Owners of cruising yachts want to eat and drink in the cockpit at anchor, where the steering pedestal takes up the middle. They need a steering pedestal with wheel and guard rail that also carries a folding table and a place for four drinks. Shut, the table is a rimmed tray; open, it is a flat top for a meal. Under way it stows on the pedestal, while the drinks stay within reach. Salt water, sun and a hose reach everything, so all of it must drain.

The pedestal bolts to a cockpit floor up to 35 mm thick, open below. The wheel drives a 10B roller chain (15.875 mm pitch), whose ends lead down to the rudder. The pedestal takes a flush compass (124 mm cut-out, four screws on a 146 mm circle). A bought engine control fits round a 28.575 mm rail on the left, seen from ahead; its lever swings 80° each way, and two 7 mm cables lead below.

The maker is a yacht-fittings firm with joinery, machining, sheet-metal and welding shops. Its suppliers offer castings, forgings, extrusions, mouldings, printed parts, laminates, coatings and standard hardware.

| Need | Target or limit |
|---|---|
| Volume | 200 a year |
| Open top | at least 600 wide, 500 long; nothing over 0.5 mm proud |
| Shut table and drinks holder | at most 450 wide; rim at least 10 high, except at drains |
| Dining height | 650 to 850 above floor |
| Stowed | at most 300 forward of pedestal centre; 100 clear of floor |
| Table loads | 250 N at far end; 100 N on an open side edge; no lasting set |
| Lift at table's tip | at most 35 N |
| Table, drinks holder and mountings | at most 7 kg |
| Drinks | four 66 mm cans, 0.5 kg each |
| Wheel | 800 to 1,000 across; 300 N pull at rim; 25 hand room all round; can be held against 30 Nm |
| Guard rail | top 1.0 to 1.3 m above floor; 500 N forward |

**Design reasoning**

**What the cockpit asks**

A 600 mm top can't pass a 450 mm limit, so the table changes width. It also has to leave the crew's path under way, so it hangs down in front of the column. Three loads size most of the metal: 250 N at the table's far end, 300 N at the wheel's rim and 500 N on the guard.

I set the dining face 740 above the floor and the table's pivot at 733. The far edge of a 603 mm table is 614 from the pivot, so it hangs 119 clear of the floor.

**Choices that shape the layout**

| Question | Chosen | Alternative, and why it loses |
|---|---|---|
| What holds the table up? | Strut to the column | Bracket alone: 165 Nm over the 32 mm below its screws puts over 5 kN on two screws. Leg to the floor: 725 long, longer than the table it must stow under |
| Where does the extra width go? | Two leaves folding over the panel | Drop leaves: hanging, they leave the tray without a rim; folded flat, they meet the strut |
| Which leaf hinge? | Double-pin, sunk flush | Butt hinge: its pin must lie at the dining face, so a 6 mm knuckle stands 3 proud |
| Where do drinks go? | Fixed rack above the table | Holes in the table: it hangs upright under way |

**Leaves that are a tray when shut**

The panel is 349 wide and 603 long, and each leaf 173 by 503. Strips along the leaf's hinge edge and ends stand 13 proud of its underside. Shut, they form the tray's rim; open, they hide below. Their scooped corners let water out.

The open leaf needs a stop. Its long fiddle butts on a bearer under the panel's edge, 23 below the hinge pins. With 100 N at the edge, the hinges pull 100 × 173 / 23 = 750 N, or 125 N on each of six screws. Without the bearer, contact would be only 10 below the pins and each screw would take 290 N. I estimate that a screw gives way at about 400 N; this needs a test.

Teak moves across its grain. Cleats and end fiddles therefore sit on tongues, are glued over 70 mm only, and slide along the rest.

**Triangle of table, column and strut**

The 250 N acts 590 from the pivot. With 17 Nm from the table's weight, and the strut's line passing 153 from the pivot, the strut carries (147.5 + 17) / 0.1534 = 1,070 N. The saddles' closed ends keep its legs from spreading, so the 11.1 mm rod bends most beside them: 535 N × 20 mm over 135 mm³ is 80 MPa, against a yield of 205.

The strut's foot drops into a trough on the column, and a sprung catch closes above it, so a knock from below can't unseat it. A 7.94 mm release pin joins a curled strap under the panel to two lugs on the pedestal. With the strut folded, pulling the pin frees the table. Stowed, a rubber buffer rests on the lower bracket and a shock cord holds the table.

**Steering inside a hollow column**

The wheel's radius is 435 at the rim's centre, so 300 N gives 130 Nm. An 11-tooth sprocket has a pitch radius of 28.2, and the chain pulls 4.6 kN. More teeth would lower this, but with 12 the chain's plates already reach 30.7 + 7.4 = 38.1 from the axis. The castings' throats have a radius of 40, which leaves the chain under 2 to swing.

The sprocket runs 27 from the front bearing, in a span of 133. Bending is 4.63 × 27 × 106 / 133 = 100 Nm. With the torsion, the 25 mm shaft sees about 115 MPa at its keyway. A slit collar on the rear boss clamps the shaft to hold the wheel, and keeps the rear bearing in.

**A rail to hold on to**

The guard is one hoop of the 28.575 tube that the engine control needs. The top plate's collars hold it 319 below its top. Each leg takes 250 N × 0.319 m = 80 Nm there, or 97 MPa in a 1.5 mm wall. The cables enter by a window behind the control and run down inside the left leg.

**Pieces and processes for 200 sets**

No piece's volume pays for a casting die or a plastics mould.

| Pieces | Material | Process, and what it asks |
|---|---|---|
| Base, bowl, top plate, compass housing | Aluminium A356 | Sand cast, machined, powder coated; 2° draft |
| Column | 6061-T6 tube, 101.6 × 6.35 | Sawn; ends bored 90 for spigots, welded |
| Upper and lower brackets | 6061-T6 | Milled from bar, powder coated |
| Guard, wheel rim | Stainless 316 tube | Bent, polished; large radii |
| Strut, uprights | Stainless 316 rod | CNC bent; one radius in each piece |
| Shaft, sprocket, hub, release pin | Stainless 316 | Turned, then milled, broached or drilled |
| Spokes | Stainless 316 rod | Sawn, coped to the rim, welded |
| Hinge strap | Stainless 316 sheet, 2.66 | Laser cut, bent, curled |
| Panel, leaves, strips, bearers, rack | Teak | Routed and varnished; round-ended pockets |
| Guard feet, saddles | Acetal | Milled |
| Brake collar | Phenolic laminate | Milled |
| Strut catch, strut clip | PA12 | Printed |
| Catch spring | Stainless 304 wire | Coiled |
| Spoke sleeves | Leather | Cut, wrapped, glued |

Bearings, keys, hinges, compass, engine control, knob, buffer, ball plunger, rim cover and screws are bought. Stainless screws go into aluminium with insulating paste.

**Order of assembly**

1. Weld base, column and bowl, coat them, and bolt them down.
2. Press the rear bearing and the sprocket's key onto the shaft. Hold the sprocket in the bowl, pass the shaft through, and draw on the front bearing with the end screw. Fit the brake.
3. Fit top plate, compass housing and compass, then feet, engine control and guard.
4. Stand the spokes in the hub, pushed in; lay the rim round them, slide them out and weld. Fit the wheel.
5. Screw on both brackets. Glue up leaves and panel and join them with the hinges, from above; turn them over for strap, strut and bearers. Hang the table on its pin, seat the strut, pin in the catch and add the rack.

**Check against the brief**

| Target | Verdict |
|---|---|
| 200 a year | Met: no dies or plastics moulds needed |
| Floor up to 35 | Met: with washers and nuts, the base's M10 × 70 bolts need 63 and the feet's M6 × 60 bolts 57. Floors under about 22 need shorter bolts, as the threads end there |
| Drainage | To be tested with a hose; tray, rack and rod sockets have drains |
| Open top | Size met: 695 × 503, with 100 of bare panel behind. Flushness to be tested; plates and pockets are both 2.5 |
| Shut width, rim | Met: 404 over the rack; rim 13 |
| Dining height | Met: 740 |
| Stowed | Met: 229 forward, at the rack; 119 off the floor |
| Table loads | To be tested; the leaf's screws are the weak place, at an estimated 320 N on its edge |
| Lift | Met: 5.6 kg × 9.81 × 0.31 / 0.61 = 28 N |
| 7 kg | To be weighed: teak 4.38, steel 1.60, aluminium 0.45, hinges and small parts 0.3, about 6.7 kg. But teak's density can vary by a tenth, and a dense batch could add 0.44 kg and miss. The bearers weigh 0.18 kg, and I keep them for the hinge screws. So before release 0.2 kg must come off elsewhere, or heavy boards be sorted out. Leaves as long as the panel would add 0.36 kg, and miss at about 7.1 |
| Drinks | Size met: 68 mm holes. Load to be tested |
| Wheel size | Met: 895 |
| 300 N at rim | To be tested; the front bearing's static rating must cover 3.7 kN from the chain and up to 0.2 more from the pull itself |
| Hand room | Met: the hub is 26 from the brake's screw heads, and a shaft 8 shorter would leave only 18; spokes clear the knob by 37 |
| Hold 30 Nm | To be tested; estimated 37 |
| Guard rail | Height met: 1,139. Load to be tested with its castings |
| Compass, engine control | Met: 124 cut-out, four screws on a 146 circle; at 80° the lever clears the open leaf by 27 and the spokes by 80; both 7 mm cables pass the 16 mm window |

Other trade-offs remain. An open left leaf as long as the panel would stop the engine lever at 66° ahead, and a dragging anchor won't wait until it is shut. Both leaves therefore end 100 short of the panel's aft edge, 27 clear of the lever's grip at 80°. That keeps 503 of full-width top, with 100 of bare panel behind the tray. The leaves swing past just 7 in front of the rack, where a finger could be caught, so the rack stands 200 above the table and they pass 26 below it. Pushed along the axle, one spoke alone yields at 139 Nm / 0.404 m = 344 N; the rim shares the load, but the guard is the handhold, not the wheel. A helmsman who stumbles grabs the wheel all the same, and 14.3 mm spokes would yield at 146 N. The 19.05 mm rod adds about 2.4 kg to the wheel. What load a stumble brings, and how much of it the rim takes over, must still be worked out before release.

design.py (build123d, millimetres) builds the pieces and their assembly, and ends with product, the parts list, where each made piece names the folder of its shop programs. Its other words: bodies: what moves as one, the first standing still; joins: how the copies of a body hold; joints: a tree, each at 0 in the pose drawn; after: joints that move first; holds_by: the pair that keeps a setting, or hand, or load; stops: copies that meet at the end of a range; followers: pushed along until they touch; springs: their two ends; cables: drawn only; order: each copy with the way it comes from, and how far; show: about six seconds of the product at work; stands: false if it is held, hung or bolted down; mounted: what a wall, door or bench holds; comes_out: pulls right out; bends: pressed aside as the other moves; part_of: the larger machine; in_place: wound, tied or threaded where it sits; carries: the load of its use; yearly: how many are made in a year; spec: the ratings, loads, sizes and flows of such a product; aside: pushed off its place meanwhile. Part 1 of 2:

FILE: design.py
"""Folding teak cockpit table and cup rack on a steering pedestal with guard rail and wheel."""
from math import atan, cos, degrees, pi, radians, sin, sqrt, tan

from build123d import *


# Pedestal; its axis is the z axis
DECK_Z, DECK_T = 56, 35  # top and thickness of the yacht's cockpit floor; the bolts go through it to nuts below
COLUMN_D, COLUMN_L = 101.6, 515
COLUMN_WALL, WALL, BASE_MOUTH, PLATE_HOLE, HOUSING_BORE = 6.35, 6, 162, 150, 168  # hollow for the chain and the compass
SOCKET_D, SPIGOT_D, SPIGOT_L, THROAT_D = 90, 89.8, 15, 80  # castings plug into the bored ends of the column
BASE_D, BASE_T, BASE_H, BASE_ROUND, FLARE_D, BOLT_PITCH = 250, 14, 90, 4, 182, 152
DRAFT = 2
BOWL_D, BOWL_H, WAIST = 200, 167, (68, 55)
RIM_W, RIM_H, HOUSING_TAP, PAD_TAP = 15, 14, 14, 28  # screwing flange inside the bowl
PAD_Y, PAD_W, BOSS_D, BOSS_IN, BOSS_Y, REAR_BOSS_D = -100, 104, 64, -16, 112, 76  # bearing bosses; the front one reaches in to the chain
PLATE_D, PLATE_T, EAR_D = 208, 9, 74
COLLAR_D, COLLAR_H, COLLAR_SCREW_H = 46, 25, 11
HOUSING_D, HOUSING_TOP_D, HOUSING_H, SKIRT_H, SKIRT_TOP = 204, 166, 112, 7, (91, 34)
HOUSING_PCD, SCOOP_D = 190, 10.5
COMPASS_D, BEZEL_D, DOME_D, COMPASS_PCD = 124, 162, 120, 146  # cut-out and screws of a 100 mm flush compass
COLUMN_Z = DECK_Z + BASE_H
BOWL_Z = COLUMN_Z + COLUMN_L
PLATE_Z = BOWL_Z + BOWL_H
HOUSING_Z = PLATE_Z + PLATE_T

# Guard rail and engine control
GUARD_D, GUARD_X, GUARD_Y, GUARD_LEG = 28.575, 150, -55, 967
GUARD_WALL, GUARD_HOLE, FOOT_FLOOR = 1.5, 29, 8  # 1 1/8 inch rail tube and its sockets
FOOT_D, FOOT_H, FOOT_TOE, FOOT_T, FOOT_ROUND = 48, 32, 39, 12, 6
FOOT_BOLT_Y, FOOT_SCREW_Z = 23, 20  # a heel like the toe, a bolt in each, and a set screw at the side
CABLE_D, CABLE_HOLE, WINDOW_W, WINDOW_L, WINDOW_Z = 7, 22, 16, 44, PLATE_Z - 85  # two 33C engine cables run down the left leg
CONTROL_SCREW, LEVER_Z, LEVER_L = (-GUARD_X - 19, GUARD_Y - 23), PLATE_Z - 60, 144

# Steering
AXLE_Z, WHEEL_Y, WHEEL_R, SPOKES = DECK_Z + 715, 188, 435, 6
RIM_D, RIM_WALL, SPOKE_D, LEATHER, SLEEVE_L = 22.225, 1.5, 19.05, 1.5, 128
HUB_D, HUB_L, COPE = 62, 44, 5  # the spokes are coped to the rim
SPOKE_HOLE, SPOKE_IN, SPOKE_SLIDE = 19.25, 6, 5.5  # they stand in sockets, and slide in further while the rim goes on
SHAFT_D, JOURNAL_D, SHOULDER_D, NUT_THREAD, THREAD_L = 25, 20, 31, 16, 27
FRONT_D, REAR_D, BEARING_W, BEARING_Y, END_FLOAT = 42, 47, 12, -33, 0.2  # bearings 6004 and 6005
BORE_PLAY, SEAT_TIGHT, SLIP, FRONT_SHOULDER, REAR_SHOULDER = 0.01, 0.008, 0.05, 38, 41  # H7 bores and k5 journals
DRAW_GAP, END_TAP = 0.5, 18  # a screw in the shaft's end draws the front bearing on
KEY_W, KEY_H, KEY_L, KEY_SUNK, KEY_SEAT, KEYWAY_R = 8, 7, 36, 4, 7.97, 15.8  # DIN 6885 keys for wheel and sprocket
TEETH, CHAIN_PITCH, ROLLER_SEAT, TOOTH_FLARE, RELIEF_W, RELIEF_H = 11, 15.875, 5.2, 30, 2, 6  # ISO 606 teeth for 10B chain
SPROCKET_D, SPROCKET_T, SPROCKET_HUB, SPROCKET_L, SPROCKET_KEY_Y = 63, 9, 38, 40, 16.5  # the hub clears the chain's plates
BRAKE_T, BRAKE_BORE, BRAKE_SLIT, BRAKE_WEB, BRAKE_DROP = 20, SHOULDER_D + 0.1, 6, 7, 27  # wheel brake: a slit collar on the shaft
BRAKE_PCD, BRAKE_ANGLES, BRAKE_TAP, BRAKE_RECESS = 62, (160, 240), 18, 1  # one half of it is screwed over the rear bearing
PITCH_R = CHAIN_PITCH / 2 / sin(pi / TEETH)
HUB_Y = WHEEL_Y - HUB_L / 2
KEY_Y = WHEEL_Y - 2
SPOKE_L = WHEEL_R - RIM_D / 2 + COPE - HUB_D / 2 + SPOKE_IN
SPOKE_ANGLES = [30 + 360 / SPOKES * k for k in range(SPOKES)]
BRAKE_SCREWS = [(BRAKE_PCD / 2 * cos(radians(a)), BRAKE_PCD / 2 * sin(radians(a))) for a in BRAKE_ANGLES]  # across and down from the axle

# The shaft's outline as (radius, place), from each end to its collar
JOURNAL_R, SEAT_R, SLIP_R = (JOURNAL_D + SEAT_TIGHT) / 2, (SHAFT_D + SEAT_TIGHT) / 2, (SHAFT_D - SLIP) / 2
JOURNAL_END, SEAT_END = BEARING_Y + BEARING_W, HUB_Y + HUB_L - 4
SHAFT_FRONT = [(JOURNAL_R - 0.5, BEARING_Y + DRAW_GAP), (JOURNAL_R, BEARING_Y + DRAW_GAP + 1), (JOURNAL_R, JOURNAL_END), (SLIP_R - 0.5, JOURNAL_END),
               (SLIP_R, JOURNAL_END + 0.5), (SLIP_R, BOSS_Y - BEARING_W - 1), (SEAT_R, BOSS_Y - BEARING_W), (SEAT_R, BOSS_Y), (SHOULDER_D / 2, BOSS_Y)]
SHAFT_REAR = [(NUT_THREAD / 2 - 1.5, SEAT_END + THREAD_L), (NUT_THREAD / 2, SEAT_END + THREAD_L - 1.5), (NUT_THREAD / 2, SEAT_END + 4),
              (NUT_THREAD / 2 - 1.5, SEAT_END + 4), (NUT_THREAD / 2 - 1.5, SEAT_END), (SLIP_R - 0.5, SEAT_END), (SLIP_R, SEAT_END - 0.5),
              (SLIP_R, HUB_Y), (SHOULDER_D / 2, HUB_Y)]

# Table
TOP_Z, BACK_Y, TABLE_L, PANEL_W, LEAF_W, BOARD_T, JOINT_GAP = DECK_Z + 740, -136, 603, 349, 173, 15, 0.1
LEAF_SHORT = 100  # the leaves end this far from the panel's aft edge, clear of the engine lever
EDGING, FIDDLE_H, COVE_R, REBATE, SILL = 12, 28, 27, 3, 2
TONGUE_T, TONGUE_L, GROOVE_L, GLUE_GAP = 5, 5, 5.5, 0.05
GLUED_L, FREE_PLAY = 70, 0.4  # cleats are glued in the middle only and end fiddles at the hinge end, so that the boards can swell
CLEAT_BACK, FIDDLE_BACK = 1.5, 1  # both stop short of the boards' edges, so that these can shrink
BEARER_W, BEARER_L, BEARER_PITCH = 24, 440, 130  # under the panel's edges: an open leaf's fiddle butts on it, 23 below the pins
EDGE_R, EASE_R, CORNER_R = 3, 2, 6
LEAF_POSE = 69
CLEAT_FREE, FIDDLE_FREE = [(-PANEL_W / 2, -GLUED_L / 2), (GLUED_L / 2, PANEL_W / 2)], [(EDGING + GLUED_L, LEAF_W)]
BEARER_T, BEARER_X = FIDDLE_H - BOARD_T, (PANEL_W - BEARER_W) / 2
BOARD_L = TABLE_L - 2 * EDGING
LEAF_L = BOARD_L - LEAF_SHORT
TABLE_Y = BACK_Y - TABLE_L / 2
LEAF_Y = TABLE_Y - LEAF_SHORT / 2
JOINT_X = (PANEL_W + JOINT_GAP) / 2

# Bought double-pin leaf hinges, measured from the joint line
HINGE_L, HINGE_W, HINGE_T, HINGE_Y, POCKET_PLAY = 66, 30, 2.5, 135.5, 0.2
KNUCKLE_L, KNUCKLE_R, LINK_W, LINK_PLAY, HINGE_PIN_D, PIN_X = 9, 3, 12, 0.1, 3, 3.5  # knuckles under the plates
HINGE_SCREWS = [(18, -9), (26.5, 0), (18, 9)]
SCREW_HOLE, SCREW_SINK, PILOT, PILOT_DEPTH = 3.8, 7, 2.5, 12  # for all wood screws, which are 3.5

# Table mounting
PIVOT_Y, PIVOT_Z = -125, TOP_Z - 7
BAR_T, BAR_TOP, LUG_IN, LUG_OUT, LUG_TOP, LUG_NOSE, NOSE_R = 8.5, TOP_Z + 7.5, 63, 103, TOP_Z + 15, 7, 6
BRACKET_SCREW_X, RACK_SOCKET, DRAIN_D, RACK_SCREW_Z = 38, 18, 3, TOP_Z + 7
STRAP_W, STRAP_T, STRAP_L, STRAP_BEND, CURL_R, CURL, NOTCH_Y, NOTCH_R, NOTCH_PLAY = 310, 2.66, 72, 3, 4.25, 300, 15, 5, 0.5
STRAP_HOLE_X, STRAP_SLOT_X, STRAP_ROWS, STRAP_WINDOW = 62, (102, 142), (-159, -189), (96, 40)
RELEASE_D, RELEASE_L, RELEASE_X, TIP_D, TIP_L = 7.938, 335, -162, 3, 7  # the release pin's tapered tip finds its holes
RELEASE_HOLE, RELEASE_SINK, RING_R, RING_HOLE, RING_HOLE_AT = 8.3, 10, 12, 3, 5  # pull ring at its right end
DETENT_X, DETENT_R, DETENT_DEPTH, PLUNGER_BALL, PLUNGER_L, PLUNGER_TRAVEL = -75, 2, 0.6, 3.5, 14, 1  # an M6 ball plunger clicks into its groove
STRUT_D, STRUT_L, STRUT_ANGLE, STRUT_Y, STRUT_DROP, STRUT_BEND = 11.112, 370, 47, -318, 10, 14
STRUT_END, STRUT_TOP, STRUT_FOOT, STRUT_HOLE = 116, 88, 38, 11.5
SADDLE_X, SADDLE_W, SADDLE_L, SADDLE_T, SADDLE_PITCH, SADDLE_BORE = 110, 20, 54, 5, 40, 16.5
CLIP_W, CLIP_L, CLIP_T, CLIP_GRIP, CLIP_MOUTH, CLIP_PITCH = 30, 38, 1.6, 10.8, 9.3, 28
SEAT_W, SEAT_UP, SEAT_DOWN, SEAT_LIP, SEAT_SCREWS = 50.8, 60, 12, 5, (16, 50)
CATCH_AT, CATCH_W, CATCH_T, CATCH_L, CATCH_TAIL, CATCH_LEAN = (15, 9.5, 36), 10, 7, 31, 14, 12.5  # a pawl springs out over the strut's foot
CATCH_PLAY, CATCH_PIN_D, CATCH_PIN_L, CATCH_PIN_HOLE = 0.3, 3, 20, 2.98
SPRING_D, SPRING_WIRE, SPRING_L, SPRING_FREE, SPRING_HOLE, SPRING_AT = 5, 0.5, 9.5, 12.5, 5.6, (CATCH_AT[0], 5, 22)
BUMPER_D, BUMPER_H, BUMPER_WEB = 30, 40, 5  # the stowed table leans on the lower bracket
EYE_Z, EYE_PITCH, BALL_D, BALL_AT, CORD_D = DECK_Z + 124, 26, 20, (0, -74, DECK_Z + 56), 3
LUG_LOW, LUG_L = PIVOT_Z - LUG_NOSE - AXLE_Z, PAD_Y - PIVOT_Y + LUG_NOSE
STRUT_PATH = [(-STRUT_END, 0, 0), (-STRUT_TOP, 0, 0), (-STRUT_FOOT, STRUT_L, 0), (STRUT_FOOT, STRUT_L, 0), (STRUT_TOP, 0, 0), (STRUT_END, 0, 0)]
UNDER_Z = TOP_Z - BOARD_T
CATCH_FLOOR = CATCH_AT[1] + CATCH_T / 2 + CATCH_PLAY
STRUT_Z = UNDER_Z - STRUT_DROP
SEAT_REACH = STRUT_L - (STRUT_HOLE - STRUT_D) / 2  # the foot bears on the trough
SEAT_Y, SEAT_Z = STRUT_Y + SEAT_REACH * cos(radians(STRUT_ANGLE)), STRUT_Z - SEAT_REACH * sin(radians(STRUT_ANGLE))

# Cup rack
RACK_L, RACK_W, RACK_T, RACK_R, RACK_Y, RACK_Z, CUP_D, CUP_X = 404, 94, 20, 10, -182, TOP_Z + 200, 68, (-134, -41, 41, 134)
LEDGE_D, LEDGE_T = 44, 4  # cans and glasses stand on a ledge in each hole, above the swing of the leaves
UPRIGHT_X, UPRIGHT_Y, CRANK, CRANK_Z, CRANK_H, UPRIGHT_BEND = 92, -116, 6, TOP_Z + 60, 22, 10
ROD_D, ROD_HOLE = 7.938, 8.1
ARM_DROP, DOWEL_L = 13, 14  # the uprights reach forward under the rack

BOTTOM, TOP = (Align.CENTER, Align.CENTER, Align.MIN), (Align.CENTER, Align.CENTER, Align.MAX)
CORNER = (Align.MIN, Align.MIN)
DIAGONALS = (45, 135, 225, 315)
STRAP_HOLES = [(s * STRAP_HOLE_X, y) for s in (-1, 1) for y in STRAP_ROWS]
STRAP_SLOTS = [(s * x, y) for s in (-1, 1) for x in STRAP_SLOT_X for y in STRAP_ROWS]
SADDLE_SCREWS = [(s * SADDLE_X, STRUT_Y + k * SADDLE_PITCH / 2) for s in (-1, 1) for k in (-1, 1)]
CLIP_SCREWS = [(0, STRUT_Y - STRUT_L + k * CLIP_PITCH / 2) for k in (-1, 1)]
BUMPER_AT = (0, PIVOT_Y - round(PIVOT_Z - SEAT_Z + SEAT_DOWN / 2))
BEARER_SCREWS = [(s * BEARER_X, TABLE_Y + k * BEARER_PITCH) for s in (-1, 1) for k in (-1, 0, 1)]
PANEL_PILOTS = STRAP_HOLES + STRAP_SLOTS + SADDLE_SCREWS + CLIP_SCREWS + BEARER_SCREWS + [BUMPER_AT]
HOUSING_SCREWS = [(HOUSING_PCD / 2 * cos(radians(a)), HOUSING_PCD / 2 * sin(radians(a))) for a in DIAGONALS]
COMPASS_SCREWS = [(COMPASS_PCD / 2 * cos(radians(a)), COMPASS_PCD / 2 * sin(radians(a))) for a in DIAGONALS]
DECK_BOLTS = [(i * BOLT_PITCH / 2, j * BOLT_PITCH / 2) for i in (-1, 1) for j in (-1, 1)]
COLUMN_TAPS = [(EYE_Z + k * EYE_PITCH / 2, 4) for k in (-1, 1)] + [(SEAT_Z + z, 6) for z in SEAT_SCREWS]
LEGS = [(-GUARD_X, GUARD_Y), (GUARD_X, GUARD_Y)]
FOOT_BOLTS = [(x, y + s * FOOT_BOLT_Y) for x, y in LEGS for s in (-1, 1)]
LEAN = tan(radians(DRAFT))


def facing(at, way):
    """A place whose z axis points out of a face: holes go in from it, and screws bear on it."""
    return Plane(origin=at, z_dir=way).location


def corners_at(sketch, x, y):
    """The corner of a sketch at (x, y) and its mirror image."""
    return [v for v in sketch.vertices() if abs(abs(v.X) - x) + abs(v.Y - y) < 0.01]


def tube(d, wall, length):
    with BuildPart() as part:
        with BuildSketch():
            Circle(d / 2)
            Circle(d / 2 - wall, mode=Mode.SUBTRACT)
        extrude(amount=length)
    return part.part


def rod(points, d, bend):
    """Round rod bent through the points."""
    with BuildPart() as part:
        with BuildLine() as path:
            FilletPolyline(*points, radius=bend)
        with BuildSketch(Plane(points[0], z_dir=Vector(points[1]) - Vector(points[0]))):
            Circle(d / 2)
        sweep(path=path.wire())
    return part.part


# ---------------------------------------------------------------- pedestal
def base_room():
    throat, top = THROAT_D / 2, BASE_H + SPIGOT_L
    with BuildPart() as part:
        with BuildSketch(Plane.XZ):
            with BuildLine():
                Polyline((BASE_MOUTH / 2, 0), (0, 0), (0, top), (throat, top))
                TangentArc((throat, top), (BASE_MOUTH / 2, 0), tangent=(LEAN, -1))
            make_face()
        revolve(axis=Axis.Z)
    return part.part


def base_body():
    neck, spigot, top = COLUMN_D / 2, SPIGOT_D / 2, BASE_H + SPIGOT_L
    with BuildPart() as part:
        with BuildSketch(Plane.XZ) as section:
            with BuildLine():
                Polyline((neck, BASE_H), (spigot, BASE_H), (spigot, top), (0, top), (0, 0), (BASE_D / 2, 0), (BASE_D / 2, BASE_T), (FLARE_D / 2, BASE_T))
                TangentArc((neck, BASE_H), (FLARE_D / 2, BASE_T), tangent=(LEAN, -1))
            make_face()
            fillet(corners_at(section, BASE_D / 2, BASE_T) + corners_at(section, FLARE_D / 2, BASE_T), BASE_ROUND)
        revolve(axis=Axis.Z)
    return part.part


def make_base():
    with BuildPart() as part:
        add(base_body())
        add(base_room(), mode=Mode.SUBTRACT)
        with Locations(*[(x, y, BASE_T) for x, y in DECK_BOLTS]):
            CounterSinkHole(11 / 2, 22.4 / 2, BASE_T, 90)
    return part.part


def make_column():
    with BuildPart() as part:
        add(tube(COLUMN_D, COLUMN_WALL, COLUMN_L))
        with Locations((0, 0, 0), (0, 0, COLUMN_L)):
            Cylinder(SOCKET_D / 2, 2 * (SPIGOT_L + 1), mode=Mode.SUBTRACT)
        for z, thread in COLUMN_TAPS:
            with Locations(facing((0, -COLUMN_D / 2, z - COLUMN_Z), (0, -1, 0))):
                Hole(thread / 2, 2 * COLUMN_WALL)
    return part.part


def bowl_room():
    """The inside of the bowl, from the end of its spigot to its top; the wall thickens toward the bosses."""
    inner, mouth = BOWL_D / 2 - WALL - 2, BOWL_D / 2 - RIM_W
    with BuildPart() as part:
        with BuildSketch(Plane.XZ):
            with BuildLine():
                belly = TangentArc((inner, BOWL_H - RIM_H - 10), (WAIST[0] - WALL - 1, WAIST[1]), tangent=(-0.12, -1))
                neck = TangentArc(belly @ 1, (COLUMN_D / 2 - WALL + 1.5, 10), tangent=belly % 1)
                Polyline(neck @ 1, (THROAT_D / 2, 0), (THROAT_D / 2, -SPIGOT_L), (0, -SPIGOT_L), (0, BOWL_H), (mouth, BOWL_H), (mouth, BOWL_H - RIM_H), belly @ 0)
            make_face()
        revolve(axis=Axis.Z)
        with BuildSketch(Plane.XZ.offset(-PAD_Y)):
            with Locations((0, AXLE_Z - BOWL_Z)):
                Circle(BOSS_D / 2 - 1)
        extrude(amount=PAD_Y - BOSS_IN, taper=DRAFT, mode=Mode.SUBTRACT)
        fillet(part.edges().filter_by(GeomType.BSPLINE), 3)
    return part.part


def bowl_body(stock=0):
    """The outside of the bowl, with stock on the faces of both bosses."""
    with BuildPart() as part:
        with BuildSketch(Plane.XZ):
            with BuildLine():
                belly = TangentArc((BOWL_D / 2, BOWL_H), WAIST, tangent=(0, -1))
                TangentArc(WAIST, (COLUMN_D / 2, 0), tangent=belly % 1)
                Polyline((COLUMN_D / 2, 0), (SPIGOT_D / 2, 0), (SPIGOT_D / 2, -SPIGOT_L), (0, -SPIGOT_L), (0, BOWL_H), belly @ 0)
            make_face()
        revolve(axis=Axis.Z)
        with BuildSketch(Plane.XZ.offset(-PAD_Y + stock)):
            with Locations((0, AXLE_Z - BOWL_Z)):
                SlotOverall(PAD_W - 2 * stock * LEAN, BOSS_D - 2 * stock * LEAN)
        extrude(amount=-45 - stock, taper=-DRAFT)
        fillet(part.edges(Select.NEW), 2)
        with BuildSketch(Plane.XZ.offset(-BOSS_Y - stock)):
            with Locations((0, AXLE_Z - BOWL_Z)):
                Circle(REAR_BOSS_D / 2 - stock * LEAN)
        extrude(amount=45 + stock, taper=-DRAFT)
        fillet(part.edges(Select.NEW), 3)
    return part.part


def make_bowl():
    axle = AXLE_Z - BOWL_Z
    with BuildPart() as part:
        add(bowl_body())
        add(bowl_room(), mode=Mode.SUBTRACT)
        with Locations(facing((0, PAD_Y, axle), (0, -1, 0))):
            CounterBoreHole(FRONT_SHOULDER / 2, (FRONT_D + BORE_PLAY) / 2, JOURNAL_END + END_FLOAT - PAD_Y, -PAD_Y)
        with Locations(facing((0, BOSS_Y, axle), (0, 1, 0))):
            CounterBoreHole(REAR_SHOULDER / 2, (REAR_D + BORE_PLAY) / 2, BEARING_W, 45)
        with Locations(*[facing((x, BOSS_Y, axle - down), (0, 1, 0)) for x, down in BRAKE_SCREWS]):
            Hole(6 / 2, BRAKE_TAP)
        with Locations(*[facing((s * BRACKET_SCREW_X, PAD_Y, axle), (0, -1, 0)) for s in (-1, 1)]):
            Hole(8 / 2, PAD_TAP)
        with Locations(*[(x, y, BOWL_H) for x, y in HOUSING_SCREWS]):
            Hole(5 / 2, HOUSING_TAP)
    return part.part


def top_plate_outline():
    with BuildSketch() as outline:
        Circle(PLATE_D / 2)
        with Locations(*LEGS):
            Circle(EAR_D / 2)
        for x, y in LEGS:
            with Locations(Rot(0, 0, degrees(atan(y / x)) + 180 * (x < 0))):
                reach = sqrt(x * x + y * y)
                c = (PLATE_D - EAR_D) / 2 / reach
                s = sqrt(1 - c * c)
                Polygon((PLATE_D / 2 * c, -PLATE_D / 2 * s), (reach + EAR_D / 2 * c, -EAR_D / 2 * s), (reach + EAR_D / 2 * c, EAR_D / 2 * s), (PLATE_D / 2 * c, PLATE_D / 2 * s), align=None)
        fillet([v for v in outline.vertices() if abs(v.X) < 1 and v.Y < 0], 300)
    return outline.sketch

def top_plate_body():
    with BuildPart() as part:
        extrude(top_plate_outline(), amount=PLATE_T, taper=DRAFT)
        fillet(part.edges().group_by(Axis.Z)[-1], EASE_R)
        with Locations(*[(x, y, PLATE_T) for x, y in LEGS]):
            Cone(COLLAR_D / 2, COLLAR_D / 2 - COLLAR_H * LEAN, COLLAR_H, align=BOTTOM)
        fillet(part.edges().group_by(Axis.Z)[-1], EASE_R)
        fillet([e for e in part.edges().filter_by(GeomType.CIRCLE) if abs(e.radius - COLLAR_D / 2) < 0.01], EASE_R)
        Cone(PLATE_HOLE / 2, PLATE_HOLE / 2 + PLATE_T * LEAN, PLATE_T, align=BOTTOM, mode=Mode.SUBTRACT)
    return part.part


def make_top_plate():
    with BuildPart() as part:
        add(top_plate_body())
        with Locations(*LEGS):
            Hole(GUARD_HOLE / 2)
        with Locations(*HOUSING_SCREWS):
            Hole(5.5 / 2)
        with Locations((*CONTROL_SCREW, PLATE_T)):
            CounterSinkHole(4.5 / 2, 9 / 2, PLATE_T, 90)
        with Locations(*[facing((x, y - COLLAR_D / 2, PLATE_T + COLLAR_SCREW_H), (0, -1, 0)) for x, y in LEGS]):
            Hole(5 / 2, 12)
    return part.part

def compass_housing_body():
    foot, top = HOUSING_D / 2, HOUSING_TOP_D / 2
    with BuildPart() as part:
        with BuildSketch(Plane.XZ) as section:
            with BuildLine():
                side = Line((top, HOUSING_H), SKIRT_TOP)
                skirt = TangentArc(SKIRT_TOP, (foot - 4 * LEAN, 4), tangent=side % 1)
                Polyline(skirt @ 1, (foot, 0), (HOUSING_BORE / 2, 0), (top - WALL, HOUSING_H - WALL),
                         (COMPASS_D / 2, HOUSING_H - WALL), (COMPASS_D / 2, HOUSING_H), side @ 0)
            make_face()
            fillet([v for v in section.vertices() if v.Y > SKIRT_TOP[1] + 1 and v.X > top - WALL - 1], EASE_R)
        revolve(axis=Axis.Z)
        with Locations(*[(x, y, SKIRT_H) for x, y in HOUSING_SCREWS]):  # scoops for the screw heads
            Cone(SCOOP_D / 2, SCOOP_D / 2 + 70 * LEAN / 2, 70, align=BOTTOM, mode=Mode.SUBTRACT)
    return part.part


def make_compass_housing():
    with BuildPart() as part:
        add(compass_housing_body())
        with Locations(*[(x, y, SKIRT_H) for x, y in HOUSING_SCREWS]):
            Hole(5.5 / 2, SKIRT_H)
        with Locations(*[(x, y, HOUSING_H) for x, y in COMPASS_SCREWS]):
            Hole(4 / 2, WALL + 1)
    return part.part


def cable_window():
    """In the outer side of the left leg, where the engine control covers it."""
    with BuildSketch(Plane.YZ.offset(-GUARD_X)) as window:
        with Locations((0, WINDOW_Z - DECK_Z - FOOT_FLOOR)):
            SlotOverall(WINDOW_L, WINDOW_W, rotation=90)
    return window.sketch


def make_guard_rail():
    with BuildPart() as part:
        with BuildLine(Plane.XZ) as path:
            Line((-GUARD_X, 0), (-GUARD_X, GUARD_LEG))
            RadiusArc((-GUARD_X, GUARD_LEG), (GUARD_X, GUARD_LEG), GUARD_X)
            Line((GUARD_X, GUARD_LEG), (GUARD_X, 0))
        with BuildSketch(Pos(-GUARD_X, 0)):
            Circle(GUARD_D / 2)
            Circle(GUARD_D / 2 - GUARD_WALL, mode=Mode.SUBTRACT)
        sweep(path=path.wire())
        extrude(cable_window(), amount=-GUARD_D, mode=Mode.SUBTRACT)
    return part.part


def foot_outline():
    c = FOOT_D / 2 / FOOT_TOE
    x, y = FOOT_D / 2 * sqrt(1 - c * c), FOOT_D / 2 * c
    with BuildSketch() as outline:
        with BuildLine():
            for s in (-1, 1):
                ThreePointArc((s * x, -y), (s * FOOT_D / 2, 0), (s * x, y))
                Polyline((-x, s * y), (0, s * FOOT_TOE), (x, s * y))
        make_face()
        fillet(corners_at(outline, 0, -FOOT_TOE) + corners_at(outline, 0, FOOT_TOE), FOOT_ROUND + 2)
    return outline.sketch


def make_guard_foot():
    with BuildPart() as part:
        extrude(foot_outline(), amount=FOOT_T)
        with Locations((0, 0, FOOT_T)):
            Cylinder(FOOT_D / 2, FOOT_H - FOOT_T, align=BOTTOM)
        fillet(part.edges().group_by(Axis.Z)[-1], FOOT_ROUND)
        with Locations((0, 0, FOOT_H)):
            CounterBoreHole(CABLE_HOLE / 2, GUARD_HOLE / 2, FOOT_H - FOOT_FLOOR)
            with GridLocations(0, 2 * FOOT_BOLT_Y, 1, 2):
                CounterBoreHole(6.6 / 2, 13 / 2, FOOT_H - FOOT_T)
        with Locations(facing((FOOT_D / 2, 0, FOOT_SCREW_Z), (1, 0, 0))):
            Hole(6 / 2, FOOT_D / 2)
    return part.part


# ---------------------------------------------------------------- steering
def make_shaft():
    """Along z, which is y in the product; the sprocket runs at z = 0."""
    with BuildPart() as part:
        with BuildSketch(Plane.XZ):
            with BuildLine():
                Polyline(*SHAFT_FRONT, *SHAFT_REAR[::-1], (0, SHAFT_REAR[0][1]), (0, SHAFT_FRONT[0][1]), close=True)
            make_face()
        revolve(axis=Axis.Z)
        with BuildSketch(Plane.YZ.offset(SHAFT_D / 2 - KEY_SUNK)):
            with Locations((0, SPROCKET_KEY_Y), (0, KEY_Y)):
                SlotOverall(KEY_L, KEY_SEAT, rotation=90)
        extrude(amount=KEY_H, mode=Mode.SUBTRACT)
        with Locations(facing((0, 0, BEARING_Y + DRAW_GAP), (0, 0, -1))):
            Hole(8 / 2, END_TAP)
    return part.part


def tooth_gap(inset=0, flank=7):
    """The gap for one roller, on the +x axis."""
    c, s, seat = cos(radians(TOOTH_FLARE)), sin(radians(TOOTH_FLARE)), ROLLER_SEAT - inset
    x, y = PITCH_R - seat * s, seat * c
    with BuildLine() as gap:
        Line((x + flank * c, y + flank * s), (x, y))
        ThreePointArc((x, y), (PITCH_R - seat, 0), (x, -y))
        Line((x, -y), (x + flank * c, -y - flank * s))
    return gap.wire()


def keyed_bore():
    with BuildSketch() as bore:
        Circle(SHAFT_D / 2)
        Rectangle(KEYWAY_R, KEY_W, align=(Align.MIN, Align.CENTER))
    return bore.sketch


def make_sprocket():
    with BuildPart() as part:
        with BuildSketch(Plane.XZ):  # the teeth thin toward their tips, and lead the chain on
            tip, side = SPROCKET_D / 2, SPROCKET_T / 2
            Polygon((0, -side), (tip - RELIEF_H, -side), (tip, RELIEF_W - side), (tip, side - RELIEF_W), (tip - RELIEF_H, side), (0, side), align=None)
        revolve(axis=Axis.Z)
        with BuildSketch():
            with PolarLocations(0, TEETH):
                add(Face(tooth_gap().close()))
        extrude(amount=SPROCKET_T, both=True, mode=Mode.SUBTRACT)
        with Locations((0, 0, -SPROCKET_T / 2)):
            Cylinder(SPROCKET_HUB / 2, SPROCKET_L, align=BOTTOM)
        extrude(keyed_bore(), amount=SPROCKET_L, both=True, mode=Mode.SUBTRACT)
        with Locations(facing((0, -SPROCKET_HUB / 2, SPROCKET_KEY_Y), (0, -1, 0))):
            Hole(6 / 2, SPROCKET_HUB / 2)
    return part.part


def brake_outline():
    """Slit downward, which is +y here; a web at the top joins the two halves."""
    half = REAR_BOSS_D / 2
    with BuildSketch() as outline:
        Circle(half)
        Rectangle(2 * half, half, align=(Align.CENTER, Align.MIN))
        fillet(corners_at(outline, half, half), EDGE_R)
        Circle(BRAKE_BORE / 2, mode=Mode.SUBTRACT)
        SlotCenterPoint((0, half), (0, BRAKE_WEB + BRAKE_SLIT / 2 - half), BRAKE_SLIT, mode=Mode.SUBTRACT)
    return outline.sketch


def make_brake_collar():
    """Stands on the rear boss at z = 0, and touches only the bearing's outer ring."""
    with BuildPart() as part:
        extrude(brake_outline(), amount=BRAKE_T)
        Cylinder(REAR_SHOULDER / 2, BRAKE_RECESS, align=BOTTOM, mode=Mode.SUBTRACT)
        with Locations(*BRAKE_SCREWS):
            Hole(6.6 / 2)
        with Locations(facing((REAR_BOSS_D / 2, BRAKE_DROP, BRAKE_T / 2), (1, 0, 0))):
            CounterBoreHole(8 / 2, 9 / 2, REAR_BOSS_D / 2)
    return part.part


def make_hub():
    with BuildPart() as part:
        Cylinder(HUB_D / 2, HUB_L)
        chamfer(part.edges().filter_by(GeomType.CIRCLE), 2)
        extrude(keyed_bore(), amount=HUB_L, both=True, mode=Mode.SUBTRACT)
        with Locations(*[Rot(0, 0, a) * facing((HUB_D / 2, 0, 0), (1, 0, 0)) for a in SPOKE_ANGLES]):
            Hole(SPOKE_HOLE / 2, SPOKE_IN + SPOKE_SLIDE)
    return part.part


def make_spoke():
    with BuildPart() as part:
        Cylinder(SPOKE_D / 2, SPOKE_L, align=BOTTOM)
        with Locations(facing((0, 0, SPOKE_L - COPE + RIM_D / 2), (0, 1, 0))):
            Cylinder(RIM_D / 2 + 0.05, 2 * SPOKE_D, mode=Mode.SUBTRACT)  # eased, as the rim curves
    return part.part


def make_spoke_sleeve():
    return tube(SPOKE_D + 2 * (GLUE_GAP + LEATHER), LEATHER, SLEEVE_L)


def make_rim():
    with BuildPart() as part:
        Torus(WHEEL_R, RIM_D / 2)
        Torus(WHEEL_R, RIM_D / 2 - RIM_WALL, mode=Mode.SUBTRACT)
    return part.part


# ---------------------------------------------------------------- table
def hinge_outlines(play=0):
    """A whole hinge and its thicker knuckle part in plan, across the joint line x = 0."""
    with BuildSketch() as plate:
        SlotOverall(HINGE_L + 2 * play, HINGE_W + 2 * play)
    with BuildSketch() as knuckle:
        RectangleRounded(2 * (KNUCKLE_L + play), HINGE_W + 2 * play, KNUCKLE_R)
    return plate.sketch, knuckle.sketch


def hinge_pocket():
    plate, knuckle = hinge_outlines(POCKET_PLAY)
    with BuildPart() as part:
        extrude(plate, amount=-HINGE_T)
        extrude(knuckle, amount=-2 * KNUCKLE_R - POCKET_PLAY)
        with Locations(*[(s * x, y) for s in (-1, 1) for x, y in HINGE_SCREWS]):
            Cylinder(PILOT / 2, PILOT_DEPTH, align=TOP)
    return part.part


def board(x0, x1, rounded=(), below=EDGE_R, length=LEAF_L):
    """A board with a tongue at each end, its long edges at `rounded` eased; the dining face is z = 0."""
    with BuildPart() as part:
        with BuildSketch(Plane.XZ) as section:
            with Locations((x0, -BOARD_T)):
                Rectangle(x1 - x0, BOARD_T, align=CORNER)
            for x in rounded:
                for z, radius in ((0, EDGE_R), (-BOARD_T, below)):
                    fillet(section.vertices().sort_by_distance((x, z))[0], radius)
        extrude(amount=length / 2, both=True)
        with Locations(((x0 + x1) / 2, 0, -BOARD_T / 2)):
            Box(x1 - x0, length + 2 * TONGUE_L, TONGUE_T)
    return part.part


def make_centre_panel():
    """Grain lengthwise; the blank is edge-glued from boards and drawn as one"""
    half = PANEL_W / 2
    with BuildPart() as part:
        add(board(-half, half, (-half, half), EASE_R, BOARD_L))
        with Locations(*[(s * JOINT_X, LEAF_Y - TABLE_Y + k * HINGE_Y) for s in (-1, 1) for k in (-1, 1)]):
            add(hinge_pocket(), mode=Mode.SUBTRACT)
        with Locations(*[(x, y - TABLE_Y, -BOARD_T) for x, y in PANEL_PILOTS]):
            Cylinder(PILOT / 2, PILOT_DEPTH, align=BOTTOM, mode=Mode.SUBTRACT)
    return part.part


def make_leaf():
    """x runs from the leaf's hinge edge, as for its fiddles."""
    with BuildPart() as part:
        add(board(EDGING, LEAF_W - EDGING))
        with Locations(*[(-JOINT_GAP / 2, s * HINGE_Y) for s in (-1, 1)]):
            add(hinge_pocket(), mode=Mode.SUBTRACT)
    return part.part


def make_leaf_edging():
    return board(LEAF_W - EDGING, LEAF_W, (LEAF_W,))


def make_leaf_bearer():
    """Its glued face is z = 0."""
    with BuildPart() as part:
        Box(BEARER_W, BEARER_L, BEARER_T, align=TOP)
        fillet(part.edges().group_by(Axis.Z)[0], EASE_R)
        with Locations(*[facing((0, k * BEARER_PITCH, -BEARER_T), (0, 0, -1)) for k in (-1, 0, 1)]):
            CounterSinkHole(SCREW_HOLE / 2, SCREW_SINK / 2, BEARER_T, 90)
    return part.part


def groove(x0, x1, play=GLUE_GAP):
    with BuildSketch(Plane.XZ) as slot:
        with Locations(((x0 + x1) / 2, -BOARD_T / 2)):
            SlotOverall(x1 - x0 + TONGUE_T + 1, TONGUE_T + 2 * play)
    return slot.sketch


def end_piece(outline, tongue_from, free):
    """An edging across a board's end: its grooved face is y = 0, its eased face toward -y. Along the free stretches the tongue slides."""
    x0, x1 = outline.bounding_box().min.X, outline.bounding_box().max.X
    with BuildPart() as part:
        extrude(outline, amount=EDGING, dir=(0, -1, 0))
        fillet(part.edges().group_by(Axis.Y)[0], EASE_R)
        with BuildSketch() as plan:
            with Locations((x0, -EDGING)):
                Rectangle(x1 - x0, EDGING, align=CORNER)
            fillet(plan.vertices().group_by(Axis.Y)[0], CORNER_R)
        extrude(amount=-FIDDLE_H, mode=Mode.INTERSECT)
        extrude(groove(tongue_from, x1), amount=GROOVE_L, dir=(0, -1, 0), mode=Mode.SUBTRACT)
        for start, end in free:
            extrude(groove(start, end, FREE_PLAY), amount=GROOVE_L, dir=(0, -1, 0), mode=Mode.SUBTRACT)
            with Locations(((start + end) / 2, 0, 0)):
                Box(end - start, 2 * FREE_PLAY, 2 * FIDDLE_H, mode=Mode.SUBTRACT)
    return part.part


def cleat_outline():
    with BuildSketch(Plane.XZ) as outline:
        with Locations((0, -BOARD_T / 2)):
            RectangleRounded(PANEL_W - 2 * CLEAT_BACK, BOARD_T, EDGE_R)
    return outline.sketch


def make_panel_cleat():
    return end_piece(cleat_outline(), -PANEL_W / 2, CLEAT_FREE)


def cove(low):
    """How far a fiddle's cove runs, from the height low to its full height."""
    return sqrt(COVE_R**2 - (COVE_R - FIDDLE_H + low) ** 2)


def end_fiddle_outline():
    start, end = FIDDLE_BACK + EDGE_R + 1, LEAF_W - FIDDLE_BACK
    with BuildSketch(Plane.XZ) as outline:
        with BuildLine():
            Polyline((start + cove(BOARD_T), -FIDDLE_H), (end, -FIDDLE_H), (end, 0), (FIDDLE_BACK, 0), (FIDDLE_BACK, -BOARD_T), (start, -BOARD_T))
            TangentArc((start, -BOARD_T), (start + cove(BOARD_T), -FIDDLE_H), tangent=(1, 0))
        make_face()
        fillet([v for v in outline.vertices() if abs(v.X - start) > 0.01], EDGE_R)
    return outline.sketch


def make_end_fiddle_a():
    return end_piece(end_fiddle_outline(), EDGING, FIDDLE_FREE)


def make_end_fiddle_b():
    return mirror(make_end_fiddle_a(), Plane.XZ)


def long_fiddle_outline():
    """Seen from the side: along the leaf, and down from the dining face."""
    end, low = LEAF_L / 2, BOARD_T + SILL
    with BuildSketch() as outline:
        with BuildLine():
            Polyline((-end, -low), (-end, 0), (end, 0), (end, -low))
            Line((cove(low) - end, -FIDDLE_H), (end - cove(low), -FIDDLE_H))
            for s in (-1, 1):
                TangentArc((s * end, -low), (s * (end - cove(low)), -FIDDLE_H), tangent=(-s, 0))
        make_face()
        fillet(outline.vertices().group_by(Axis.Y)[0], EDGE_R)
    return Plane.YZ * outline.sketch


def make_long_fiddle():
    wide = EDGING + REBATE
    with BuildPart() as part:
        with BuildSketch(Plane.XZ) as section:
            Polygon((0, 0), (0, -FIDDLE_H), (wide, -FIDDLE_H), (wide, -BOARD_T), (EDGING, -BOARD_T), (EDGING, 0), align=None)
            fillet(section.vertices().group_by(Axis.Y)[0], EASE_R)
            fillet(section.vertices().group_by(Axis.Y)[-1].sort_by(Axis.X)[0], EDGE_R)
        extrude(amount=LEAF_L / 2, both=True)
        extrude(long_fiddle_outline(), amount=wide, dir=(1, 0, 0), mode=Mode.INTERSECT)
        with Locations(*[(-JOINT_GAP / 2, s * HINGE_Y) for s in (-1, 1)]):
            add(hinge_pocket(), mode=Mode.SUBTRACT)
    return part.part


# ---------------------------------------------------------------- table mounting
def lug_faces():
    with BuildSketch() as lugs:
        with Locations((LUG_IN, LUG_LOW), (-LUG_OUT, LUG_LOW)):
            Rectangle(LUG_OUT - LUG_IN, LUG_TOP - AXLE_Z - LUG_LOW, align=CORNER)
    return lugs.sketch


def bracket_outline():
    with BuildSketch(Plane.XZ) as back:
        add(lug_faces())
        with Locations((-LUG_OUT, LUG_LOW)):
            Rectangle(2 * LUG_OUT, BAR_TOP - AXLE_Z - LUG_LOW, align=CORNER)
        Rectangle(PAD_W, BOSS_D)  # covers the front bearing
        fillet(corners_at(back, PAD_W / 2, -BOSS_D / 2), 20)
        fillet(corners_at(back, PAD_W / 2, LUG_LOW), 7)
        fillet(corners_at(back, LUG_IN, BAR_TOP - AXLE_Z), 7)
    return back.sketch


def make_upper_bracket():
    """The back face is y = 0, the wheel's axle z = 0."""
    with BuildPart() as part:
        extrude(bracket_outline(), amount=BAR_T, dir=(0, -1, 0))
        extrude(Plane.XZ * lug_faces(), amount=LUG_L)
        fillet(part.edges().group_by(Axis.Y)[0].group_by(Axis.Z)[0], NOSE_R)
        with Locations(facing((DETENT_X, 0, PIVOT_Z - AXLE_Z), (0, 1, 0))):
            Hole(6 / 2, PAD_Y - PIVOT_Y)
        for s in (-1, 1):
            with Locations(facing((s * LUG_OUT, PIVOT_Y - PAD_Y, PIVOT_Z - AXLE_Z), (s, 0, 0))):
                CounterSinkHole(RELEASE_HOLE / 2, RELEASE_SINK / 2, LUG_OUT, 90)
            with Locations((s * UPRIGHT_X, UPRIGHT_Y - PAD_Y, LUG_TOP - AXLE_Z)):
                Hole(ROD_HOLE / 2, RACK_SOCKET)
                with Locations((0, 0, -RACK_SOCKET)):
                    CounterSinkHole(DRAIN_D / 2, ROD_HOLE / 2, RACK_SOCKET, 118)
            with Locations(facing((s * LUG_OUT, UPRIGHT_Y - PAD_Y, RACK_SCREW_Z - AXLE_Z), (s, 0, 0))):
                Hole(5 / 2, LUG_OUT - UPRIGHT_X)
            with Locations(facing((s * BRACKET_SCREW_X, -BAR_T, 0), (0, -1, 0))):
                CounterSinkHole(9 / 2, 18 / 2, BAR_T, 90)
    return part.part

def strap_holes():
    """Notches for the lugs, and round holes near the middle; slots further out let the panel swell."""
    with BuildSketch() as holes:
        with Locations(*[(s * (LUG_IN + LUG_OUT) / 2, -NOTCH_Y) for s in (-1, 1)]):
            RectangleRounded(LUG_OUT - LUG_IN + 2 * NOTCH_PLAY, STRAP_L, NOTCH_R, align=(Align.CENTER, Align.MIN))
        with Locations(*[(x, y - PIVOT_Y) for x, y in STRAP_HOLES]):
            Circle(SCREW_HOLE / 2)
        with Locations(*[(x, y - PIVOT_Y) for x, y in STRAP_SLOTS]):
            SlotOverall(2 * SCREW_HOLE, SCREW_HOLE)
        with Locations((0, -STRAP_WINDOW[1])):  # saves weight
            RectangleRounded(STRAP_WINDOW[0], STRAP_L, 2 * NOTCH_R, align=(Align.CENTER, Align.MAX))
    return holes.sketch


def make_hinge_strap():
    """The release pin lies along the x axis."""
    leg, floor = -CURL_R - STRAP_T / 2, UNDER_Z - PIVOT_Z - STRAP_T / 2
    with BuildPart() as part:
        with BuildSketch(Plane.YZ):
            with BuildLine():
                FilletPolyline((-STRAP_L, floor), (leg, floor), (leg, 0), radius=STRAP_BEND + STRAP_T / 2)
                JernArc((leg, 0), (0, 1), -leg, -CURL)
            trace(line_width=STRAP_T)
        extrude(amount=STRAP_W / 2, both=True)
        extrude(strap_holes(), amount=20, both=True, mode=Mode.SUBTRACT)
        fillet(part.edges().filter_by(Axis.Z).group_by(Axis.Y)[0], NOTCH_R)
    return part.part

def make_release_pin():
    """From its tip at z = 0."""
    with BuildPart() as part:
        Cone(TIP_D / 2, RELEASE_D / 2, TIP_L, align=BOTTOM)
        with Locations((0, 0, TIP_L)):
            Cylinder(RELEASE_D / 2, RELEASE_L - TIP_L, align=BOTTOM)
        chamfer(part.edges().sort_by(Axis.Z)[-1], 0.5)
        with Locations((0, 0, DETENT_X - RELEASE_X)):
            Torus(RELEASE_D / 2 - DETENT_DEPTH + DETENT_R, DETENT_R, mode=Mode.SUBTRACT)
        with Locations(facing((0, 0, RELEASE_L - RING_HOLE_AT), (1, 0, 0))):
            Hole(RING_HOLE / 2)
    return part.part


def make_strut():
    return rod(STRUT_PATH, STRUT_D, STRUT_BEND)


def saddle_side():
    with BuildSketch(Plane.YZ) as side:
        Rectangle(SADDLE_L, SADDLE_T, align=(Align.CENTER, Align.MIN))
        Rectangle(2 * STRUT_DROP, STRUT_DROP, align=(Align.CENTER, Align.MIN))
        with Locations((0, STRUT_DROP)):
            Circle(STRUT_DROP)
        fillet(corners_at(side, STRUT_DROP, SADDLE_T), 4.5)
    return side.sketch


def make_saddle():
    """Stands on z = 0; the strut's end comes in from -x, and the bore's floor keeps its legs from spreading."""
    with BuildPart() as part:
        extrude(saddle_side(), amount=SADDLE_W / 2, both=True)
        with Locations(facing((-SADDLE_W / 2, 0, STRUT_DROP), (-1, 0, 0))):
            Hole(STRUT_HOLE / 2, SADDLE_BORE)
        with Locations(*[(0, k * SADDLE_PITCH / 2, SADDLE_T) for k in (-1, 1)]):
            CounterSinkHole(SCREW_HOLE / 2, SCREW_SINK / 2, SADDLE_T, 90)
    return part.part


def make_strut_clip():
    """Stands on z = 0; the strut's foot lies along x, and snaps in past the waist."""
    grip, waist = (CLIP_GRIP + CLIP_T) / 2, (CLIP_MOUTH + CLIP_T) / 2
    with BuildPart() as part:
        with BuildSketch(Plane.YZ) as side:
            with BuildLine():
                FilletPolyline((grip, 0), (grip, STRUT_DROP + 1), (waist, STRUT_DROP + 4), (grip + 1, STRUT_DROP + 8), radius=3)
            trace(line_width=CLIP_T)
            mirror(about=Plane.YZ)
            Rectangle(CLIP_L, CLIP_T, align=(Align.CENTER, Align.MIN))
        extrude(amount=CLIP_W / 2, both=True)
        with GridLocations(0, CLIP_PITCH, 1, 2):
            Hole(SCREW_HOLE / 2)
    return part.part


def lower_bracket_side():
    """Seen from the side, about the strut's foot: a trough with a lip, under a back wall."""
    r, back = STRUT_HOLE / 2, -SEAT_Y - COLUMN_D / 2 + 8
    with BuildSketch() as side:
        with BuildLine():
            Polyline((-r, 0), (-r - SEAT_LIP, 0), (-r - SEAT_LIP, -SEAT_DOWN), (back, -SEAT_DOWN), (back, SEAT_UP), (r, SEAT_UP), (r, 0))
            ThreePointArc((r, 0), (0, -r), (-r, 0))
        make_face()
        fillet([v for v in side.vertices() if v.X < -r - 1 or v.Y > 1 and v.X < r + 1], EASE_R)
    return Plane.YZ * side.sketch


def catch_slot():
    """Runs out at the top of the wall."""
    with BuildSketch(Plane.XZ.offset(-CATCH_FLOOR)) as slot:
        with Locations((CATCH_AT[0], 0.5)):
            RectangleRounded(CATCH_W + 2 * CATCH_PLAY, SEAT_UP + 6, 4.2, align=(Align.CENTER, Align.MIN))
    return slot.sketch


def make_lower_bracket():
    with BuildPart() as part:
        extrude(lower_bracket_side(), amount=SEAT_W / 2, both=True)
        with Locations((0, -SEAT_Y, 0)):
            Hole(COLUMN_D / 2)
        with Locations(*[facing((0, STRUT_HOLE / 2, z), (0, -1, 0)) for z in SEAT_SCREWS]):
            CounterSinkHole(6.6 / 2, 13.5 / 2, 20, 90)
        extrude(catch_slot(), amount=CATCH_FLOOR, mode=Mode.SUBTRACT)
        with Locations(facing((SEAT_W / 2, *CATCH_AT[1:]), (1, 0, 0))):
            Hole(CATCH_PIN_HOLE / 2, CATCH_PIN_L + 1)
        with Locations(facing(SPRING_AT, (0, -1, 0))):
            Hole(SPRING_HOLE / 2, SPRING_L)
    return part.part


def make_strut_catch():
    """About its pin, sprung out: the strut's foot pushes along it and holds it shut against its tail."""
    half = CATCH_T / 2
    with BuildPart() as part:
        with BuildSketch(Plane.YZ):
            Circle(half)
            Rectangle(CATCH_T, CATCH_L, rotation=-CATCH_LEAN, align=(Align.CENTER, Align.MAX))
            Polygon((-half, 0), (half, 0), (half + CATCH_PLAY, CATCH_TAIL), (0, CATCH_TAIL), align=None)
            Circle((CATCH_PIN_D + CATCH_PLAY) / 2, mode=Mode.SUBTRACT)
        extrude(amount=CATCH_W / 2, both=True)
        with Locations(facing(Vector(SPRING_AT) - CATCH_AT, (0, 1, 0))):
            Cylinder(SPRING_HOLE / 2, SPRING_L, align=BOTTOM, mode=Mode.SUBTRACT)
    return part.part


def make_catch_spring():
    return tube(SPRING_D, SPRING_WIRE, SPRING_L)


def make_cup_rack():
    with BuildPart() as part:
        with BuildSketch():
            RectangleRounded(RACK_L, RACK_W, RACK_R)
            with Locations(*[(x, 0) for x in CUP_X]):
                Circle(LEDGE_D / 2, mode=Mode.SUBTRACT)
        extrude(amount=RACK_T)
        with Locations(*[(x, 0, RACK_T) for x in CUP_X]):
            Hole(CUP_D / 2, RACK_T - LEDGE_T)
        underside, *_, top = part.faces().sort_by(Axis.Z)
        fillet(underside.outer_wire().edges() + top.edges(), EDGE_R)
        with GridLocations(2 * (UPRIGHT_X - CRANK), 0, 2, 1):
            Cylinder(ROD_HOLE / 2, DOWEL_L, align=BOTTOM, mode=Mode.SUBTRACT)
    return part.part


def upright_path(side):
    """From the foot in its socket: the crank toward the middle, the arm, and the end in the rack."""
    foot, x, y = LUG_TOP - RACK_SOCKET, -side * CRANK, RACK_Y - UPRIGHT_Y
    return [(0, 0, 0), (0, 0, CRANK_Z - foot), (x, 0, CRANK_Z + CRANK_H - foot), (x, 0, RACK_Z - ARM_DROP - foot), (x, y, RACK_Z - ARM_DROP - foot), (x, y, RACK_Z + DOWEL_L - foot)]


def make_left_upright():
    return rod(upright_path(-1), ROD_D, UPRIGHT_BEND)


def make_right_upright():
    return rod(upright_path(1), ROD_D, UPRIGHT_BEND)


def make_cord_ball():
    with BuildPart() as part:
        Sphere(BALL_D / 2)
        Hole(CORD_D + 0.25)
    return part.part


# ---------------------------------------------------------------- bought parts
def make_hinge_plate():
    plate, knuckle = hinge_outlines()
    with BuildPart() as part:
        extrude(plate, amount=-HINGE_T)
        extrude(knuckle, amount=-2 * KNUCKLE_R)
        split(bisect_by=Plane.YZ.offset(2 * JOINT_GAP))
        fillet(part.edges().filter_by(Axis.Y).group_by(Axis.X)[0].sort_by(Axis.Z)[-1], KNUCKLE_R)
        Box(2 * (PIN_X + KNUCKLE_R + LINK_PLAY), LINK_W + 2 * LINK_PLAY, 20, mode=Mode.SUBTRACT)  # its end stops the link upright
        with Locations(facing((PIN_X, 0, -KNUCKLE_R), (0, 1, 0))):
            Cylinder(HINGE_PIN_D / 2, HINGE_W)
        with Locations(*HINGE_SCREWS):
            CounterSinkHole(SCREW_HOLE / 2, SCREW_SINK / 2, HINGE_T, 90)
    return part.part


def make_hinge_link():
    with BuildPart() as part:
        with BuildSketch():
            SlotCenterToCenter(2 * PIN_X, 2 * KNUCKLE_R)
            with GridLocations(2 * PIN_X, 0, 2, 1):
                Circle(HINGE_PIN_D / 2 + 0.02, mode=Mode.SUBTRACT)
        extrude(amount=LINK_W / 2, both=True)
    return part.part


def make_compass():
    with BuildPart() as part:
        with BuildSketch(Plane.XZ):
            with BuildLine():
                Polyline((0, 3 + DOME_D / 2), (0, -55), (40, -55), (COMPASS_D / 2 - 1, -25), (COMPASS_D / 2 - 1, 0), (BEZEL_D / 2, 0), (BEZEL_D / 2, 4), (DOME_D / 2 + 7, 4), (DOME_D / 2 + 3, 12), (sqrt((DOME_D / 2) ** 2 - 9**2), 12))
                RadiusArc((0, 3 + DOME_D / 2), (sqrt((DOME_D / 2) ** 2 - 9**2), 12), DOME_D / 2)
            make_face()
        revolve(axis=Axis.Z)
        with Locations(*COMPASS_SCREWS):
            Hole(4.5 / 2)
    return part.part


def make_control_body():
    """Hangs under z = 0, round a guard leg on the z axis."""
    with BuildPart() as part:
        with BuildSketch():
            with Locations((-3, 12)):
                RectangleRounded(90, 94, 30)
        extrude(amount=-115)
        fillet(part.edges().group_by(Axis.Z)[0], 20)
        fillet(part.edges().group_by(Axis.Z)[-1], 5)
        Hole(GUARD_HOLE / 2)
        with Locations((-3, 12 - 47), (-3, 12 + 47)):  # the seam between its two shells
            Box(0.8, 4, 115, align=TOP, mode=Mode.SUBTRACT)
        with Locations((CONTROL_SCREW[0] + GUARD_X, CONTROL_SCREW[1] - GUARD_Y)):
            Hole(4 / 2, 10)
        with Locations(facing((-48, 0, LEVER_Z - PLATE_Z), (-1, 0, 0))):
            Hole(16.2 / 2, 20)
    return part.part


def make_control_lever():
    """Swings about the x axis."""
    with BuildPart() as part:
        for z, x, wide, deep in ((0, -18, 22, 30), (30, -17, 19, 22), (LEVER_L - 26, -21, 10, 12), (LEVER_L - 14, -22, 13, 13), (LEVER_L - 5, -24, 26, 16)):
            with BuildSketch(Pos(x, 0, z)):
                RectangleRounded(wide, deep, 4)
        loft(ruled=True)
        with Locations(Pos(-28, 0, LEVER_L) * Rot(0, 90, 0)):
            with BuildPart(mode=Mode.PRIVATE) as grip:
                Cylinder(12, 46)
                fillet(grip.edges().filter_by(GeomType.CIRCLE), 11)
            add(grip.part)
        with Locations(Rot(0, -90, 0)):
            Cylinder(18, 30, align=BOTTOM)
            Cylinder(10, 34, align=BOTTOM)
            Cylinder(16 / 2, 19, align=TOP)
    return part.part


def make_rim_cover():
    with BuildPart() as part:
        with BuildSketch(Plane.XZ):
            with Locations((WHEEL_R, 0)):
                Circle(RIM_D / 2 + LEATHER)
                Circle(RIM_D / 2 + GLUE_GAP, mode=Mode.SUBTRACT)
                Rectangle(RIM_D, 0.5, align=(Align.MAX, Align.CENTER), mode=Mode.SUBTRACT)  # the laced seam
        revolve(axis=Axis.Z)
        with Locations(*[Rot(0, 0, a) * Pos(WHEEL_R, 0, 0) * Rot(0, 90, 0) for a in SPOKE_ANGLES]):
            Cylinder(SPOKE_D / 2 + 0.1, RIM_D, align=TOP, mode=Mode.SUBTRACT)
    return part.part


def make_eye_strap():
    with BuildPart() as part:
        with BuildSketch(Plane.XZ):
            with BuildLine():
                FilletPolyline((-18, 0.5), (-7, 0.5), (-4, 8), (4, 8), (7, 0.5), (18, 0.5), radius=2.5)
            trace(line_width=1)
        extrude(amount=4, both=True)
        with GridLocations(EYE_PITCH, 0, 2, 1):
            Hole(4.3 / 2)
    return part.part


def make_bumper():
    with BuildPart() as part:
        Cylinder(BUMPER_D / 2, BUMPER_H, align=BOTTOM)
        fillet(part.edges().sort_by(Axis.Z)[-1], EDGE_R)
        with Locations((0, 0, BUMPER_H)):
            CounterBoreHole(SCREW_HOLE / 2, 8 / 2, BUMPER_H - BUMPER_WEB)
    return part.part
